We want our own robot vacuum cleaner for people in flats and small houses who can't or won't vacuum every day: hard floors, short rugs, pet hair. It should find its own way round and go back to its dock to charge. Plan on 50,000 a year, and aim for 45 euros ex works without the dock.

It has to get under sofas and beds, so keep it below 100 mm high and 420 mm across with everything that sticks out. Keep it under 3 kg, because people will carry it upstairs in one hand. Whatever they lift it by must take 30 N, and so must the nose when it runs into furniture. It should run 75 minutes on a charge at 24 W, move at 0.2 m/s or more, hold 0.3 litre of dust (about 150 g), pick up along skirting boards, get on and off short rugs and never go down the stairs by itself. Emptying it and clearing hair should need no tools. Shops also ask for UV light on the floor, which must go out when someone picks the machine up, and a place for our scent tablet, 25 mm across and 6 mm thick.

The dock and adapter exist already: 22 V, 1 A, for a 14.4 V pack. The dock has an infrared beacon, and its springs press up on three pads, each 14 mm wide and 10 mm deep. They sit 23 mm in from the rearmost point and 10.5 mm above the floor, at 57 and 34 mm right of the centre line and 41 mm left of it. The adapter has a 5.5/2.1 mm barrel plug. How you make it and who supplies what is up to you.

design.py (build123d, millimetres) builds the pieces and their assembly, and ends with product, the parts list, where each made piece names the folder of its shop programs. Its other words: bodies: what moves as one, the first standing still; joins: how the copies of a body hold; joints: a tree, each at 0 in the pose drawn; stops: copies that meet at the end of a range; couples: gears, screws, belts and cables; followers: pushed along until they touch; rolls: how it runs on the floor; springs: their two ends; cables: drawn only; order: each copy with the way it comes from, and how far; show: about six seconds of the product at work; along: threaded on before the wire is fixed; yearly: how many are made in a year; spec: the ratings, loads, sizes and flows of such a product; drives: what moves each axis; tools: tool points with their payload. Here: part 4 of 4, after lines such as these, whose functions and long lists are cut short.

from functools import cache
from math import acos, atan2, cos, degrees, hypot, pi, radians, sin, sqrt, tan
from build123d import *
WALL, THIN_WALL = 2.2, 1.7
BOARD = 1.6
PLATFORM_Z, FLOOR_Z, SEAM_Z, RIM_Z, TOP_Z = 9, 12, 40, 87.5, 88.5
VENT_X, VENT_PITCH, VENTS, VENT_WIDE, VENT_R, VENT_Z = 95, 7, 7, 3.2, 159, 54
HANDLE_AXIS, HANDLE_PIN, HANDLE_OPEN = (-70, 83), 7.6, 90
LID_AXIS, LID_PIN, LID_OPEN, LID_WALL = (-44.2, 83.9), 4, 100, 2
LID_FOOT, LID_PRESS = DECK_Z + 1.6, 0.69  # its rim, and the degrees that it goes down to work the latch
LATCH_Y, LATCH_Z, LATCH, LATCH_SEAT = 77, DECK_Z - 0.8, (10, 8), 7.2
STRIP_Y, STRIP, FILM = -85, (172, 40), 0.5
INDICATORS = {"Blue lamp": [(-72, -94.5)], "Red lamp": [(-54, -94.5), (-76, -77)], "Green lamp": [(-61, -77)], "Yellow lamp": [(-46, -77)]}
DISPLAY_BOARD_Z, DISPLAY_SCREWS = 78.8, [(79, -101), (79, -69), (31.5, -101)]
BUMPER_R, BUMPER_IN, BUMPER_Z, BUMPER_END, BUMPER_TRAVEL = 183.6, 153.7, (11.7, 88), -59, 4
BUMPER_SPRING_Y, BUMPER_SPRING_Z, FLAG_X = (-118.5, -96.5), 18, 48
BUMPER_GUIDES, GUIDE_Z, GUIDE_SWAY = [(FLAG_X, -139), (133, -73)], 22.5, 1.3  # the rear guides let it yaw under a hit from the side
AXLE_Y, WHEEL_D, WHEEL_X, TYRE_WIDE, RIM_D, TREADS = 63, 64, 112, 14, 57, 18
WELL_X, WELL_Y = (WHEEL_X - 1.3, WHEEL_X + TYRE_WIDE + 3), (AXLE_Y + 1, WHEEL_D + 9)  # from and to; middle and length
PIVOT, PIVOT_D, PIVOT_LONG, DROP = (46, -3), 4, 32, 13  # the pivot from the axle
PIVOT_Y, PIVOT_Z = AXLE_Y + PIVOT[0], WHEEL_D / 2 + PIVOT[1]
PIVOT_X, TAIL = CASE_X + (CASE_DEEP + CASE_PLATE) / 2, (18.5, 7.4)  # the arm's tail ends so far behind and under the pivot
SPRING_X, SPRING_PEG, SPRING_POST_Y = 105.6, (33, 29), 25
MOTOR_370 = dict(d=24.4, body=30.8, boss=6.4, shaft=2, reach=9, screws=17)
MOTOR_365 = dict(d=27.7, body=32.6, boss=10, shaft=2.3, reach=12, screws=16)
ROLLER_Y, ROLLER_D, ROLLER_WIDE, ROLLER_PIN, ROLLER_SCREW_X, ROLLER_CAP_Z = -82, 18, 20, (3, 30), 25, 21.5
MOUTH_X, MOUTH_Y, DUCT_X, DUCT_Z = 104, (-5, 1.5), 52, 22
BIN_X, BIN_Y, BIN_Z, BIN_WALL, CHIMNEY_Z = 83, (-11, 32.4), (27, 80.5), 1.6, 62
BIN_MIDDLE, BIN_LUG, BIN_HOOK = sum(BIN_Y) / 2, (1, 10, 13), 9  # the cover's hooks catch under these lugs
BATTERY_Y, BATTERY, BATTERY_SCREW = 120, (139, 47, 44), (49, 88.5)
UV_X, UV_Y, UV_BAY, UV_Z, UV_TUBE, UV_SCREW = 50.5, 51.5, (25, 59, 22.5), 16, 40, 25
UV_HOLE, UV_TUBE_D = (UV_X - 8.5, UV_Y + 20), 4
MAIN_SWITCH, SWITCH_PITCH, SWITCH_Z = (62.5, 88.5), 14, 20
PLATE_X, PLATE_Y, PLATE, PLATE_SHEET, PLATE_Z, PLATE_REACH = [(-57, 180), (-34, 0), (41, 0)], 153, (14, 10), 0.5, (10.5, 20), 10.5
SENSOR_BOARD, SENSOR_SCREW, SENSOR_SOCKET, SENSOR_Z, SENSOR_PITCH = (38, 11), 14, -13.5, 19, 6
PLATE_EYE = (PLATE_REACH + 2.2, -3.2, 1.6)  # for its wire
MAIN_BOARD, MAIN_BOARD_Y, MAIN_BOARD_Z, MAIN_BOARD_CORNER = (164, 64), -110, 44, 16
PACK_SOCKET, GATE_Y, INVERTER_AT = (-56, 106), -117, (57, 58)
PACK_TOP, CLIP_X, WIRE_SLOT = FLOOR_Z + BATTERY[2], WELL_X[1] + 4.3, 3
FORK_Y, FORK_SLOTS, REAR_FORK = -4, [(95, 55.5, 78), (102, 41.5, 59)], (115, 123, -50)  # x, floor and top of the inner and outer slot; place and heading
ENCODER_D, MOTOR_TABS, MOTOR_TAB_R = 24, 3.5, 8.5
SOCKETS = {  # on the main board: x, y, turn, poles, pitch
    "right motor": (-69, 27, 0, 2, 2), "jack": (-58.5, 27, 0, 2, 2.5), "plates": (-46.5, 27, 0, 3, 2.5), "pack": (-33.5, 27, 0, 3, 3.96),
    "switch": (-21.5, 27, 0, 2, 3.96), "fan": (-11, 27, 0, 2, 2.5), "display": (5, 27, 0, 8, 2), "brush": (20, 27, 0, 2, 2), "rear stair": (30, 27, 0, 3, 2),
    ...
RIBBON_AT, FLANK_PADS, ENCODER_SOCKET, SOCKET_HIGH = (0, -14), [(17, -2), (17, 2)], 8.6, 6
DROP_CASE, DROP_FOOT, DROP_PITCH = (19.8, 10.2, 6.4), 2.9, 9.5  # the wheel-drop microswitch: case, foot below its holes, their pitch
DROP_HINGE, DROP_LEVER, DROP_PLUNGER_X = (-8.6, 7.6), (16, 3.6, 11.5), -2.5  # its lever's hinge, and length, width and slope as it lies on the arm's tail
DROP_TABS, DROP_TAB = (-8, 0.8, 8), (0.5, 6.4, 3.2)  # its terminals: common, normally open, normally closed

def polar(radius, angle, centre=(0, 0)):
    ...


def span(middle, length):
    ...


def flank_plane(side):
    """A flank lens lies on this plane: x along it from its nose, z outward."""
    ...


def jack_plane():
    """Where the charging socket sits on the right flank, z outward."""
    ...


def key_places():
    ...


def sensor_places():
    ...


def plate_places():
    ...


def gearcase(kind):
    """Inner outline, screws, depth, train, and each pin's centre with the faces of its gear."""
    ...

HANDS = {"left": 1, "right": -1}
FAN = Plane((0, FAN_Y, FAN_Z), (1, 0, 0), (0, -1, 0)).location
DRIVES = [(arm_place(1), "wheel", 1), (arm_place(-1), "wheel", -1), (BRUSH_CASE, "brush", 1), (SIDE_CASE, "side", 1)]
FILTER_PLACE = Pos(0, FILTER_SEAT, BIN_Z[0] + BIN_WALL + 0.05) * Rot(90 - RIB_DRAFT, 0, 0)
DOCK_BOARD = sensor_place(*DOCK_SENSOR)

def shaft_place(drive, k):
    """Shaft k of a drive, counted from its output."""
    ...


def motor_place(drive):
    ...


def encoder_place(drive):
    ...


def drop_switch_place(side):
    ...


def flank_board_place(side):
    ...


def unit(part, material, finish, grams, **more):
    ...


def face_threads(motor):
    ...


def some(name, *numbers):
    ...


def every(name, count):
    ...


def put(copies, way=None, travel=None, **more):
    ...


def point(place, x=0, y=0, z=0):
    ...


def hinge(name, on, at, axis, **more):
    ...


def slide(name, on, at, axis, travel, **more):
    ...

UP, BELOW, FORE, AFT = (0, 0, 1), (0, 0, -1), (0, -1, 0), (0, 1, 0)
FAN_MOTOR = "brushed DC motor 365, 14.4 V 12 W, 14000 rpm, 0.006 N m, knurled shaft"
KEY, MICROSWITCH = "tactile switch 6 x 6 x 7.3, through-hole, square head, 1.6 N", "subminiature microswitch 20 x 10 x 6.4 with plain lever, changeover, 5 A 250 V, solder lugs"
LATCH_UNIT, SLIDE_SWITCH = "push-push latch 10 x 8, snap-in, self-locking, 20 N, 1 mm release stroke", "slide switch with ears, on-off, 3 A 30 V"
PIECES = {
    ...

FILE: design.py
    "Fan motor": unit(FAN_MOTOR, "steel", "zinc steel", 60, threads=face_threads(MOTOR_365)), "Fan motor shaft": unit(FAN_MOTOR, "steel", "steel", 1.5),
    "Encoder magnet": unit("encoder magnet disc 13 x 2.5, three pole pairs, for a 2 mm shaft", "bonded ferrite", "dark grey plastic", 1.2),
    "Fan grommet": unit("rubber grommet for a 7 mm hole, 7 x 4.5, 2 mm panel", "rubber", "black rubber", 0.3),
    "Bristle strip": unit("nylon strip brush, 17 tufts, 162 long, 14.5 high", "nylon", "#26282c plastic", 1.5),
    "Gap bristle strip": unit("nylon strip brush, 16 tufts, 162 long, 14.5 high", "nylon", "#26282c plastic", 1.5),
    "Bristle bundle": unit("nylon bristle bundle 2.4 x 53", "nylon", "#17181a plastic", 0.2),
    "Battery": unit("NiMH battery pack 14.4 V 2500 mAh, 12 sub-C cells, with thermistor and resettable fuse", "steel", "#e0c020 plastic", 650),
    "Battery socket": unit("battery connector, snap-in, 3 spring contacts, 5 A", "PBT", "black plastic", 2),
    "Push latch": unit(LATCH_UNIT, "acetal", "black plastic", 1.2), "Push latch plunger": unit(LATCH_UNIT, "acetal", "white plastic", 0.4),
    "Fragrance": unit("solid fragrance tablet 25 x 6", "wax", "#9ccf9a plastic", 3),
    "Display": unit("LED display, two digits of seven segments, common cathode, 25 x 15.5", "epoxy", "#dfe6e0 plastic", 3),
    "Key switch": unit(KEY, "pa6", "black plastic", 0.25), "Key stem": unit(KEY, "pom", "grey plastic", 0.05),
    "Drop switch": unit(MICROSWITCH, "pbt", "black plastic", 1.3), "Drop switch terminals": unit(MICROSWITCH, "brass", "silver-plated", 0.28),
    "Drop switch lever": unit(MICROSWITCH, "stainless steel", "stainless steel", 0.15),
    "Main switch": unit(SLIDE_SWITCH, "steel", "zinc steel", 1.2), "Main switch slider": unit(SLIDE_SWITCH, "pom", "black plastic", 0.1),
    "Bumper gate": unit("slotted optical sensor ITR9608, 5 mm gap", "pbt", "black plastic", 0.6),
    "UV tube": unit("UV-C cold cathode tube 4 x 40, 0.5 W, with sleeved leads and plug", "quartz glass", "#c9c2f2 clear", 0.8),
    "UV inverter": unit("potted inverter module for a cold cathode tube, 14.4 V 1 W, with lamp socket", "epoxy", "black plastic", 6),
}

BODIES, JOINTS, COUPLES, STOPS, FOLLOWERS, SPRINGS, JOINS, ORDER = {"frame": ["Chassis-1"]}, [], [], [], [], [], [], [put("Chassis-1")]


def gear_drive(k, name, on, case, motor, output, second, pins, output_steps, late_steps=()):
    """Bodies, joints, meshes, joins and order of one motor with its three meshes."""
    place, kind, _ = DRIVES[k]
    n, train, axis = k + 1, gearcase(kind)[3], [round(v) for v in place.z_axis.direction]
    back, tray, cover, can, shaft = [-v for v in axis], f"{case}-1", f"{case} cover-1", motor, motor.replace("-", " shaft-")
    names, gears = [name, f"{name} second", f"{name} first", f"{name} rotor"], [output, second, f"First gear-{n}", f"Pinion-{n}"]
    BODIES.update({names[1]: [second], names[2]: [gears[2]], names[3]: [gears[3], shaft]})
    JOINTS.extend(hinge(body, on, point(shaft_place(k, j), z=10), axis) for j, body in enumerate(names))
    COUPLES.extend({"follows": names[j + 1], "drive": names[j], "ratio": -driven[1] / driver[1], "between": [gears[j + 1], gears[j]]} for j, (driven, driver, _) in enumerate(train))
    JOINS.extend([[gears[3], shaft, "press"], *[[pin, tray, "press"] for pin in pins]])
    motor_screws, screws = some("Motor screw", 2 * n - 1, 2 * n), some("Gearcase screw", 3 * n - 2, 3 * n - 1, 3 * n)
    ORDER.append({"group": name + " drive", "steps": [
        put(tray), put([can, shaft], back, 15), put(motor_screws, axis, 25), put(gears[3], axis, 22), put(pins, axis, 25), put(gears[2], axis, 25),
        put(second, axis, 25), *output_steps, put(screws, axis, 12), *late_steps]})
    return [tray, cover, can, *pins, *motor_screws, *screws]


for k, (hand, side) in enumerate(HANDS.items()):
    n, case, out, inward = k + 1, f"{hand.title()} gearcase", (side, 0, 0), (-side, 0, 0)
    arm, wheel_name, bushes = f"{hand} arm", f"{hand} wheel", some("Axle bush", 2 * n - 1, 2 * n)
    JOINTS.append(hinge(arm, "frame", (side * PIVOT_X, PIVOT_Y, PIVOT_Z), (1, 0, 0), range=[0, DROP], lifted=True))
    ORDER += [{"group": f"{hand} axle", "steps": [put(f"Axle-{n}"), put(f"Final gear-{n}", inward, 22)]},
              {"group": f"{hand} cover", "steps": [put(f"{case} cover-1"), put(bushes[1], inward, 16)]},
              {"group": f"{hand} tyre", "steps": [put(f"Wheel-{n}"), put(f"Tyre-{n}", inward, 18)]},
              {"group": f"{hand} cap", "steps": [put(f"Pivot cap-{n}"), put([f"Drop switch-{n}", f"Drop switch terminals-{n}", f"Drop switch lever-{n}"], UP, 8)]}]
    BODIES[arm] = gear_drive(k, wheel_name, arm, case, f"Wheel motor-{n}", f"Final gear-{n}", f"Second gear-{n}", some("Gear pin", 2 * n - 1, 2 * n),
                             [put(bushes[0], out, 25), put(f"@{hand} axle", out, 25), put(f"@{hand} cover", out, 35)],
                             [put(f"Pivot pin-{n}", out, 30), put(f"Encoder board-{n}", inward, 10), put(f"Encoder magnet-{n}", inward, 6),
                              put(f"@{hand} tyre", out, 15), put(f"Wheel screw-{n}", out, 10), put(f"@{hand} cap", path=[[0, 0, 4], [0, 35, 0]])]) + [*bushes, f"Encoder board-{n}"]
    BODIES[wheel_name] = [f"{piece}-{n}" for piece in ("Axle", "Final gear", "Wheel", "Tyre", "Wheel screw")]
    BODIES[f"{wheel_name} rotor"].append(f"Encoder magnet-{n}")
    BODIES[f"{hand} drop switch"] = [f"Drop switch lever-{n}"]
    JOINTS.append(hinge(f"{hand} drop switch", "frame", point(drop_switch_place(side), *DROP_HINGE), (0, side, 0), range=[0, 11]))
    FOLLOWERS.append({"joint": f"{hand} drop switch", "between": [f"Drop switch lever-{n}", f"{case}-1"], "toward": -1})
    STOPS += [{"joint": arm, "at": 0, "between": [f"{case}-1", "Chassis-1"]}, {"joint": arm, "at": DROP, "between": [f"{case}-1", f"Pivot cap-{n}"]}]
    spring_z, seat_x = WHEEL_D / 2 + SPRING_PEG[1], side * BUMPER_GUIDES[0][0]
    SPRINGS += [{"copy": f"Drop spring-{n}", "from": ["frame", [side * SPRING_X, SPRING_POST_Y + 1.5, spring_z]], "to": [arm, [side * SPRING_X, AXLE_Y + SPRING_PEG[0] - 1.7, spring_z]]},
                {"copy": f"Bumper spring-{n}", "from": ["bumper", [seat_x, BUMPER_SPRING_Y[0], BUMPER_SPRING_Z]], "to": ["frame", [seat_x, BUMPER_SPRING_Y[1], BUMPER_SPRING_Z]]}]
    # Gear pins and bushes are a light press, and are shut in at both ends; the encoder's magnet goes on flush with its shaft's end
    JOINS += [[bushes[0], f"{case}-1", "press"], [bushes[1], f"{case} cover-1", "press"],
              [f"Final gear-{n}", f"Axle-{n}", "press"], [f"Tyre-{n}", f"Wheel-{n}", "press"], [f"Encoder magnet-{n}", f"Wheel motor shaft-{n}", "press"],
              [f"Encoder board-{n}", f"Wheel motor-{n}", "solder"], [f"Drop switch-{n}", f"Pivot cap-{n}", "snap"], [f"Bumper gate-{n}", "Main board-1", "solder"],
              [f"Fan grommet-{n}", "Fan scroll-1", "press"], [f"Tube cradle-{n}", "UV tube-1", "press"]]
    lens_in = [round(-v, 3) for v in flank_plane(side).z_dir]
    ORDER.append({"group": f"{hand} lens", "steps": [put(f"Flank lens-{n}"), put(f"Flank board-{n}", lens_in, 8), put(some("Flank screw", 2 * n - 1, 2 * n), lens_in, 8)]})

gear_drive(2, "brush", "frame", "Brush gearcase", "Brush motor-1", "Brush gear-1", "Idler-1", every("Short gear pin", 2),
           [put("Brush gear-1", (1, 0, 0), 20), put("Brush gearcase cover-1", (1, 0, 0), 8)])
gear_drive(3, "side brush", "frame", "Side gearcase", "Brush motor-2", "Side gear-1", "Second gear-3", some("Gear pin", 5, 6),
           [put("Side gear-1", BELOW, 15), put("Side gearcase cover-1", BELOW, 25)])

LAMPS = [f"{name}-{k + 1}" for name, places in INDICATORS.items() for k in range(len(places))]
BRISTLE_STRIPS = [*every("Bristle strip", 2), *every("Gap bristle strip", 2)]
BODIES.update({
    "brush": ["Brush core-1", "Brush gear-1", "Drive cap-1", "Idle cap-1", "Brush pin-1", *BRISTLE_STRIPS],
    "side brush": ["Side gear-1", "Side hub-1", "Side hub screw-1", "Felt washer-1", *every("Bristle bundle", 4)],
    "fan": ["Impeller-1", "Impeller shroud-1", "Fan motor shaft-1"], "roller": ["Roller-1"], "handle": ["Handle-1"], "lid": ["Lid-1", "Lid window-1", *every("Bin pad", 2)],
    "bumper": ["Bumper-1", "Bumper window-1", "Bumper rim-1", *every("Bumper screw", 4), *every("Bumper arm", 2), *every("Arm screw", 2),
               *some("Guide washer", 3, 4), *some("Guide screw", 3, 4)],
    "bin": ["Bin-1", "Bin cover-1", "Filter frame-1", "Filter medium-1"], "latch": ["Push latch plunger-1"], "main switch": ["Main switch slider-1"],
    **{name: [f"Button-{n}", f"Key stem-{n}"] for n, name in enumerate(("start key", "timer key", "power key"), 1)},
})
JOINTS += [
    hinge("fan", "frame", point(FAN), AFT), hinge("roller", "frame", (0, ROLLER_Y, ROLLER_D / 2), (1, 0, 0)),
    slide("bumper", "frame", (0, BUMPER_GUIDES[0][1], FLOOR_Z), AFT, (0, BUMPER_TRAVEL)),  # hit from the side it also yaws by up to 1 degree
    hinge("handle", "frame", (0, *HANDLE_AXIS), (1, 0, 0), range=[0, HANDLE_OPEN], holds_by="hand"),
    hinge("lid", "frame", (0, *LID_AXIS), (1, 0, 0), range=[-LID_PRESS, LID_OPEN], holds_by="hand"),  # shut, the latch's jaws hold it by the striker's neck
    slide("latch", "frame", (0, LATCH_Y, LATCH_Z - 6), UP, (-1.6, 3)),
    slide("bin", "frame", (0, BIN_MIDDLE, BIN_Z[0]), UP, (0, 70), after={"lid": 90}, comes_out=True, holds_by="hand"),
    slide("main switch", "frame", (*MAIN_SWITCH, SWITCH_Z), (-1, 0, 0), (0, 5), holds_by=["Main switch-1", "Main switch slider-1"]),
    *[slide(name, "frame", (*at, TOP_Z - 4), BELOW, (0, 0.25)) for name, at in zip(("start key", "timer key", "power key"), key_places())],
]
STOPS += [{"joint": "bumper", "at": 0, "between": ["Bumper rim-1", "Chassis-1"]}, {"joint": "bumper", "at": BUMPER_TRAVEL, "between": ["Bumper-1", "Top shell-1"]}]
STOPS += [{"joint": "handle", "at": at, "between": ["Handle-1", "Top shell-1"]} for at in (0, HANDLE_OPEN)]
STOPS += [{"joint": "lid", "at": -LID_PRESS, "between": ["Lid-1", "Top shell-1"]}, *[{"joint": "lid", "at": LID_OPEN, "between": ["Lid-1", other]} for other in ("Panel-1", "Top shell-1")]]
FOLLOWERS.append({"joint": "latch", "between": ["Push latch plunger-1", "Lid-1"], "toward": 1})
JOINS += [
    ["Lid window-1", "Lid-1", "glue"], ["Bumper window-1", "Bumper-1", "glue"], ["Control strip-1", "Panel-1", "glue"], ["Push latch-1", "Top shell-1", "snap"],
    ["Fragrance-1", "Top shell-1", "rests"], ["Duct seal-1", "Chassis-1", "glue"], ["Fan seal-1", "Fan cover-1", "glue"], ["Filter medium-1", "Filter frame-1", "glue"],
    ["Bin cover-1", "Bin-1", "snap"], ["Impeller-1", "Fan motor shaft-1", "press"], ["Impeller shroud-1", "Impeller-1", "weld"],
    ["Drive cap-1", "Brush core-1", "press"], ["Idle cap-1", "Brush core-1", "press"], ["Brush pin-1", "Idle cap-1", "press"],
    ["Reflector-1", "Chassis-1", "glue"], ["UV inverter-1", "Chassis-1", "glue"], ["Battery socket-1", "Chassis-1", "snap"],
    ["Brush retainer-1", "Chassis-1", "snap"], ["Fan pad-1", "Chassis-1", "glue"],
    ["UV window-1", "Lamp guard-1", "glue"], *[[pad, "Lid-1", "glue"] for pad in every("Bin pad", 2)],
    *[["Side hub-1", bundle_copy, "overmould"] for bundle_copy in every("Bristle bundle", 4)],
    *[[part, "Display board-1", "solder"] for part in ["Display-1", *LAMPS, *every("Key switch", 3)]],
    *[[f"Button-{n}", f"Key stem-{n}", "press"] for n in (1, 2, 3)],
]
ORDER += [
    {"group": "impeller", "steps": [put("Impeller-1"), put("Impeller shroud-1", FORE, 5)]},
    {"group": "fan", "steps": [put("Fan scroll-1"), put(["Fan motor-1", "Fan motor shaft-1"], AFT, 20), put(every("Fan motor screw", 2), FORE, 20), put("@impeller", FORE, 15),
                               put("Fan cover-1", FORE, 18), put(every("Fan screw", 4), AFT, 12), put("Fan seal-1", FORE, 5), put(every("Fan grommet", 2), AFT, 12),
                               put(every("Fan spacer", 2), BELOW, 8)]},
    {"group": "roller", "steps": [put("Roller pin-1"), put("Roller-1", (1, 0, 0), 30)]},
    {"group": "tube", "steps": [put("UV tube-1"), put("Tube cradle-1", FORE, 8), put("Tube cradle-2", AFT, 8)]},
    {"group": "guard", "steps": [put("Lamp guard-1"), put("UV window-1", UP, 6)]},
    {"group": "main board", "steps": [put("Main board-1"), put(every("Bumper gate", 2), BELOW, 5)]},
    {"group": "display", "steps": [put("Display board-1"), put(["Display-1", *LAMPS], UP, 8), *[put([f"Key switch-{n}", f"Key stem-{n}"], UP, 8) for n in (1, 2, 3)],
                                   put(every("Button", 3), UP, 6)]},
    {"group": "panel", "steps": [put("Panel-1"), put("Control strip-1", UP, 5), put("@display", BELOW, 15), put(every("Display screw", 5), BELOW, 8)]},
    {"group": "lid", "steps": [put("Lid-1"), put("Lid window-1", BELOW, 12), put(every("Bin pad", 2), BELOW, 8)]},
    {"group": "top", "steps": [put("Top shell-1"), put(["Push latch-1", "Push latch plunger-1"], UP, 25), put("Fragrance-1", UP, 15),
                               put("@lid", turn={"at": [0, *LID_AXIS], "axis": [1, 0, 0], "angle": 12}, path=[[0, -18.3, 0], [0, 0, 25]]),
                               put(every("Hinge keeper", 2), BELOW, 55), put(every("Keeper screw", 2), BELOW, 50), put("Handle-1", UP, 15), put("@panel", UP, 15),
                               put(every("Panel screw", 4), BELOW, 50), put("Receiver lens-1", UP, 15), put(every("Lens screw", 2), BELOW, 45)]},
    {"group": "bumper", "steps": [put("Bumper-1"), put("Bumper window-1", FORE, 15)]},
    {"group": "brush pin", "steps": [put("Brush pin-1"), put("Brush bush-1", (1, 0, 0), 18)]},
    {"group": "brush", "steps": [put("Brush core-1"), put(BRISTLE_STRIPS, (1, 0, 0), 165), put("Drive cap-1", (1, 0, 0), 12), put("Idle cap-1", (-1, 0, 0), 12),
                                 put("@brush pin", (-1, 0, 0), 12)]},
    {"group": "side hub", "steps": [put(every("Bristle bundle", 4)), put("Side hub-1", UP, 12)]},
    {"group": "filter", "steps": [put("Filter frame-1"), put("Filter medium-1", FORE, 5)]},
    {"group": "bin", "steps": [put("Bin-1"), put("@filter", [round(v, 4) for v in FILTER_PLACE.y_axis.direction], 55), put("Bin cover-1", UP, 12)]},
    put("@roller", UP, 45), put("Roller cap-1", UP, 45), put(every("Roller screw", 2), UP, 40),
    put(every("Charging plate", 3), UP, 50), put(every("Plate screw", 3), UP, 50),
    put(["Main switch-1", "Main switch slider-1"], UP, 55), put(every("Switch screw", 2), UP, 50), put("Battery socket-1", BELOW, 60),
    put([*every("Stair board", 4), "Dock board-1"], UP, 45), put(every("Sensor screw", 5), UP, 45),
    put("Reflector-1", BELOW, 20), put("@tube", BELOW, 20), put("@guard", BELOW, 20), put(every("Guard screw", 2), BELOW, 15), put("UV inverter-1", UP, 60),
    put("Charging socket-1", UP, 15), put("Socket nut-1", [round(-v, 4) for v in jack_plane().z_dir], 12),
    put("Bumper rim-1", BELOW, 55), put(every("Bumper arm", 2), UP, 45), put(every("Arm screw", 2), UP, 45),
    put(every("Guide washer", 4), UP, 40), put(every("Guide screw", 4), UP, 40), put(every("Bumper spring", 2), UP, 35),
    put(["@left wheel drive", "@right wheel drive"], UP, 85), put(every("Cap screw", 8), UP, 45), put(every("Drop spring", 2), UP, 30),
    put(every("Wheel guard", 2), UP, 45), put(every("Wheel guard screw", 4), UP, 45),
    put("@brush drive", UP, 80), put(every("Brush drive screw", 2), UP, 65), put("@side brush drive", UP, 70), put(every("Side drive screw", 3), UP, 45),
    put("Fan pad-1", UP, 55), put("@fan", UP, 75), put(every("Fan washer", 2), UP, 60), put(every("Fan mount screw", 2), UP, 70), put("Duct seal-1", UP, 60),
    put(["@left lens", "@right lens"], UP, 45), put("@main board", UP, 50), put(every("Main board screw", 5), UP, 45),
    put("@bin", UP, 65), put("@top", UP, 50), put(every("Shell screw", 6), BELOW, 70), put("@bumper", UP, 80), put(every("Bumper screw", 4), BELOW, 60),
    put("Blade-1", BELOW, 15), put("Clamp strip-1", BELOW, 15), put(every("Blade screw", 5), BELOW, 15),
    put("@brush", path=[[-7, 0, 0], [0, 0, -40]]), put("Brush retainer-1", BELOW, 25),
    put("Felt washer-1", BELOW, 15), put("@side hub", BELOW, 15), put("Side hub screw-1", BELOW, 15),
    put(every("Gear cover", 2), path=[[0, -3.5, 0], [0, 0, -20]]), put(every("Gear cover screw", 2), BELOW, 15),
    put("Battery-1", BELOW, 55),
    put("Battery cover-1", turn={"at": [0, BATTERY_Y + BATTERY[1] / 2 + 1, FLOOR_Z], "axis": [1, 0, 0], "angle": 20}, path=[[0, -1.3, 0], [0, 0, -15]]),
    put(every("Battery screw", 2), BELOW, 15),
]


def wire(d, colour, start, heading, way, end, arrival, body="frame"):
    """A wire that leaves start along heading, passes the points of its way and arrives at end."""
    points = [Vector(p) for p in (start, *way, end)]
    turns = [(b - a).normalized() + (c - b).normalized() for a, b, c in zip(points, points[1:], points[2:])]
    headings = [Vector(heading), *turns, Vector(arrival)]
    through = [["frame" if k else body, [round(v, 2) for v in p], [round(v, 3) for v in h.normalized()]] for k, (p, h) in enumerate(zip(points, headings))]
    return {"d": d, "finish": f"{colour} plastic", "through": through}


def lead(socket, d, colours, starts, heading, way, body="frame", stack=1):
    """Wires that run one above the other (with stack -1 the first on top), from their terminals to the last poles of a socket on the main board."""
    x, y, turn, poles, pitch = SOCKETS[socket]
    wires, levels = [], range(len(starts))[::stack]
    for k, (colour, start) in enumerate(zip(colours.split(), starts)):
        pole = polar((k - len(starts) + (poles + 1) / 2) * pitch, turn, (x, y + MAIN_BOARD_Y))
        own = [(u, v, z + levels[k] * (d + 0.1)) for u, v, z in way]
        wires.append(wire(d, colour, start, heading, own, (*pole, MAIN_BOARD_Z + BOARD + SOCKET_HIGH), BELOW, body))
    return wires


def motor_tabs(place, motor):
    return [point(place, 0, y, 0.5 - motor["body"] - MOTOR_TABS) for y in (-MOTOR_TAB_R, MOTOR_TAB_R)]


def sensor_plug(place):
    return [point(place, SENSOR_SOCKET + x, 0, BOARD + SOCKET_HIGH) for x in (-2, 0, 2)]


def through_fork(side, slot, z):
    return [(side * FORK_SLOTS[slot][0], FORK_Y + y, z) for y in (8, 0, -8)]


def inner_lane(side, z):
    """Between the bin's bay and a wheel's gearcase, to the inner slot of a fork."""
    return [(side * 66, 45, z), (side * 85, 40.5, z), (side * 94.5, 25, z), *through_fork(side, 0, z)]


def outer_lane(side, z):
    """Outside a wheel's well: through the rear fork, the guard's clip and the outer slot of the front fork."""
    rear = [polar(along, REAR_FORK[2], REAR_FORK[:2]) for along in (-8, 0, 8)]
    return [(side * x, y, z) for x, y in (*rear, (CLIP_X, 96), (CLIP_X, WELL_Y[0]), (CLIP_X, 31), (124, 19.5), (108, 12.5))] + through_fork(side, 1, z)


def rear_lane(side, z):
    return [(side * 93, 145, z), *outer_lane(side, z)]


# The harness
# Rails: pack 14.4 V, 1.7 A running and 4 A for a start, through a slow 3.15 A fuse and the main switch;
#   charger 22 V, from the jack or the dock's plates through a diode each and a resettable fuse; a constant-current regulator makes 1 A of it for the pack;
#   5 V, 0.35 A, from a step-down converter that the charger feeds, or the pack through a latch. The power key sets the latch, and the controller
#   lets it go when it is switched off or the pack is down to 12 V; the pack then gives under 0.1 mA, and a flat one still charges;
#   5 V in pulses, 0.25 A, for the infrared lamps of the stair sensors, the bumper's gates and the forward sensor, so that daylight is subtracted.
# Wheel motors: a DRV8870 bridge each (limited to 1.5 A), leads "left motor" and "right motor"; their Hall encoders: 5 V, the "encoder" leads.
# Fan, brush and side brush motors: a low-side FET with flywheel diode each; leads "fan", "brush" and "side". Each brush has a shunt:
#   the main brush trips at 1.1 A, or at 0.6 A held for a second, the side brush at 0.22 A.
# UV inverter: a low-side FET, lead "uv". The drop switches' closed contacts lie in series ("drop" leads): a wheel that hangs, or a broken wire, pulls its gate low.
# Stair sensors: the pulses and an input each, the "stair" leads. Flank lamps: a transistor, the "lamp" leads.
# Dock receiver: 5 V and an input, lead "dock"; its plug has a fourth, empty pole, so that it can't be swapped with a stair sensor's.
# Start/stop, timer and power keys, display and remote receiver: the ribbon "display". The main switch cuts all drives.
# Motors, switches, sockets and plates come to the line with their leads soldered on, and each lead ends in a plug; signal and power plugs differ.
PLATE_TAGS = [point(place, *PLATE_EYE[:2], PLATE_Z[1] + PLATE_SHEET) for place in plate_places()]
INVERTER_TOP, SIGNAL = UV_BAY[2] + WALL + 8, (0.9, "red white black")
TUBE_PLUG = [(INVERTER_AT[0] - 6.5, INVERTER_AT[1] + y, INVERTER_TOP - 3.5) for y in span(6.5, 3.5)]
CABLES = [
    *lead("pack", 1.6, "red white black", [(PACK_SOCKET[0] + x, PACK_SOCKET[1], PACK_TOP + 10.5) for x in (-6, 0, 6)], (0, -1, 0.6),
          [(-62, 88, 74), (-71, 66, 76), (-79, 48, 75), (-93, 33, 74), *through_fork(-1, 0, 72.6), (-66, -45, 66), (-37, -70, 62)]),
    *lead("switch", 1.6, "red red", [(MAIN_SWITCH[0] + x, MAIN_SWITCH[1], SWITCH_Z + 9) for x in (-3, 0)], (-0.5, 0, 1),
          [(40, 88, 31), (12, 87, 28), (-12, 87, 28), (-38, 77, 28), (-58, 58, 31), (-70, 44, 46), (-85, 39.5, 57), *inner_lane(-1, 58)[2:], (-55, -40, 57), (-26, -70, 62)]),
    *lead("fan", 1.4, "red black", motor_tabs(FAN, MOTOR_365), (-1, 0, 0),
          [(-22, 82, 51), (-32, 66, 60), (-47, 56.5, 63.5), *inner_lane(-1, 63), (-50, -32, 63), (-15, -68, 62)]),
    *lead("jack", 1.4, "red black", [point(jack_plane().location, 0, y, -13) for y in (-1.5, 1.5)], -jack_plane().z_dir,
          [(-142, 54, 38), (-137, 30, 42), *outer_lane(-1, 43)[6:], (-80, -45, 50), (-63, -70, 61)]),
    *[wire(1.4, colour, tag, UP, [*way, *rear_lane(-1, z), (-76, -42, z + 5), (x - 3, -70, z + 13)], (x, MAIN_BOARD_Y + SOCKETS["plates"][1], MAIN_BOARD_Z + BOARD + SOCKET_HIGH), BELOW)
      for colour, tag, way, z, x in zip(("red", "white", "black"), PLATE_TAGS, ([(-77, 152, 36)], [(-32, 153, 40), (-62, 155, 48)], [(44, 152, 38), (0, 153, 49), (-62, 155, 49.5)]),
                                        (46.5, 48, 49.5), (SOCKETS["plates"][0] + k * SOCKETS["plates"][4] for k in (-1, 0, 1)))],
    *lead("brush", 1.3, "red black", motor_tabs(motor_place(2), MOTOR_370), (-1, 0, 0), [(23, -52, 58), (20, -70, 61)]),
    *lead("side", 1.3, "red black", motor_tabs(motor_place(3), MOTOR_370), (-0.5, -1, 0), [(124, -12, 70.5), (99, -42, 69), (86, -64, 68), (60, -76, 63)]),
    *lead("uv", 1.1, "yellow black", [(INVERTER_AT[0] + x, INVERTER_AT[1] - 11, INVERTER_TOP) for x in (2, -2)], UP,
          [(66, 43, 52), *inner_lane(1, 61)[1:], (94, -52, 61), (80, -72, 60), (50, -74, 60)]),
    wire(1, "white", TUBE_PLUG[1], (-1, 0, 0), [(44, 69.5, 28.2), (UV_HOLE[0] + 0.3, UV_HOLE[1] + 1.5, UV_BAY[2] + 0.5), (44.5, 73.2, 17.5)],
         (UV_X - 0.4, UV_Y + UV_TUBE / 2 + 1.2, UV_Z), (1, 0, 0)),
    wire(1, "white", TUBE_PLUG[0], (-1, 0, 0), [(43.5, 66, 29), (UV_HOLE[0] - 0.5, UV_HOLE[1] - 1.5, UV_BAY[2] + 1), (41, 66, 19.5), (40.5, 50, 19.5), (41.3, 35, 19)],
         (UV_X - 0.4, UV_Y - UV_TUBE / 2 - 1.2, UV_Z), (1, 0, 0)),
    *lead("dock", *SIGNAL, sensor_plug(DOCK_BOARD), UP, [(146, 54, 56), (135, 33, 55), *outer_lane(1, 54)[6:], (99, -50, 54), (89, -72, 56), (70, -78, 62)]),
    *lead("rear stair", *SIGNAL, sensor_plug(sensor_places()[3]), UP, [(3, 159, 44), (60, 155, 47), *rear_lane(1, 47), (98, -50, 47), (84, -73, 49), (62, -69, 57), (39, -74, 63)]),
    *lead("front stair", *SIGNAL, sensor_plug(sensor_places()[0]), (0.3, 0, 1), [(0, -146, 38), (34, -149, 39), (48, -147, 52), (40, -141, 63)]),
    *lead("left stair", *SIGNAL, sensor_plug(sensor_places()[1]), UP, [(100, -112, 51), (87, -117, 62)]),
    *lead("right stair", *SIGNAL, sensor_plug(sensor_places()[2]), UP, [(-112, -99, 48), (-89, -116, 63)]),
    *lead("display", 0.9, "red" + 7 * " grey", [(RIBBON_AT[0] + 7 - 2 * k, STRIP_Y + RIBBON_AT[1], DISPLAY_BOARD_Z - SOCKET_HIGH) for k in range(8)], BELOW,
          [(-6, -111, 60), (-10, -125, 60), (0, -134, 60), (10, -122, 59), (7, -99, 58)]),
]
for k, (hand, side) in enumerate(HANDS.items()):
    arm, inward, switch = f"{hand} arm", (-side, 0, 0), drop_switch_place(side)
    CABLES += [
        *lead(f"{hand} motor", 1.3, "red black", motor_tabs(motor_place(k), MOTOR_370), inward,
              [(side * 34, 61.5, 64.5), (side * 46, 55, 66.6), *inner_lane(side, 66), (side * 93, -52, 64), (side * 78, -76, 63)], arm),
        *lead(f"{hand} encoder", *SIGNAL, [point(encoder_place(k), ENCODER_SOCKET, y, BOARD + 4.3) for y in (1, 0, -1)], inward,
              [(side * 31, 68, 65), (side * 45, 56, 69.5), *inner_lane(side, 69), (side * 95, -52, 66.5), (side * 87, -85, 63)], arm),
        *lead(f"{hand} drop", 1, "blue blue", [point(switch, x, 0.5 - DROP_FOOT - DROP_TAB[1]) for x in DROP_TABS[::2]], UP,
              [(side * 101, 128.5, 52), *outer_lane(side, 51.5), (side * 101, -50, 51.5), (side * 96, -84, 56), (side * 86, -99, 60)]),
        *lead(f"{hand} lamp", 1, "orange black", [point(flank_board_place(side), *pad) for pad in FLANK_PADS], -flank_plane(side).z_dir + (0, 0, 0.8),
              [(side * 143, -42, 46), (side * 126, -72, 49), (side * 104, -101, 55), (side * 87, -108, 60)], stack=side),
    ]

product = {
    "name": "Robot vacuum cleaner",
    "yearly": 50000,
    "pieces": PIECES, "bodies": BODIES, "joins": JOINS, "joints": JOINTS, "stops": STOPS, "couples": COUPLES, "followers": FOLLOWERS, "springs": SPRINGS,
    "cables": CABLES, "order": ORDER,
    "rolls": {"along": list(FORE), "wheels": [["left wheel", "Tyre-1"], ["right wheel", "Tyre-2"], ["roller", "Roller-1"]]},
    "tools": [{"on": "Bin-1", "at": [0, BIN_MIDDLE, sum(BIN_Z) / 2], "payload_kg": 0.15}],  # 0.3 litre of dust
    "drives": [  # the peaks are what the tyres' grip and each brush's own shunt allow; stalled, the geared motors would give more
        *[{"joint": f"{hand} wheel", "by": [f"Wheel motor-{n}", f"Wheel motor shaft-{n}"], "rated": 0.12, "peak": 0.4, "speed": 480} for n, hand in enumerate(HANDS, 1)],
        {"joint": "brush", "by": ["Brush motor-1", "Brush motor shaft-1"], "rated": 0.025, "peak": 0.1, "speed": 5400},
        {"joint": "side brush", "by": ["Brush motor-2", "Brush motor shaft-2"], "rated": 0.02, "peak": 0.1, "speed": 900},
        {"joint": "fan", "by": ["Fan motor-1", "Fan motor shaft-1"], "rated": 0.006, "peak": 0.03, "speed": 84000},
    ],
    "show": [
        {"light": True, "seconds": 0.3},
        {"move": {"roll": 250, "brush": 1440, "side brush": 540, "fan": 2880}, "seconds": 2, "steady": True},
        {"move": {"bumper": BUMPER_TRAVEL}, "seconds": 0.3},
        {"move": {"bumper": 0, "roll": 0, "brush": 2880, "side brush": 1080, "fan": 5760}, "seconds": 1.5, "steady": True},
        {"move": {"lid": 95}, "seconds": 0.8}, {"move": {"bin": 65}, "seconds": 0.7}, {"move": {"bin": 0}, "seconds": 0.5},
        {"move": {"lid": 0}, "seconds": 0.5}, {"move": {"handle": 70}, "seconds": 0.6}, {"move": {"handle": 0}, "seconds": 0.5},
    ],
    "spec": {
        "size": [360, 360, 90], "grams": 2700, "volts": 14.4, "watts": 24, "run_hours": 1.25,
        "loads": [{"joint": "handle", "newtons": 30}, {"on": "Bumper-1", "newtons": 30, "way": list(AFT)}],
        "flows": [{"of": "air", "in": [0, sum(MOUTH_Y) / 2, FLOOR_Z + 2], "out": [VENT_X + 3 * VENT_PITCH, 122, 72]}],
    },
}
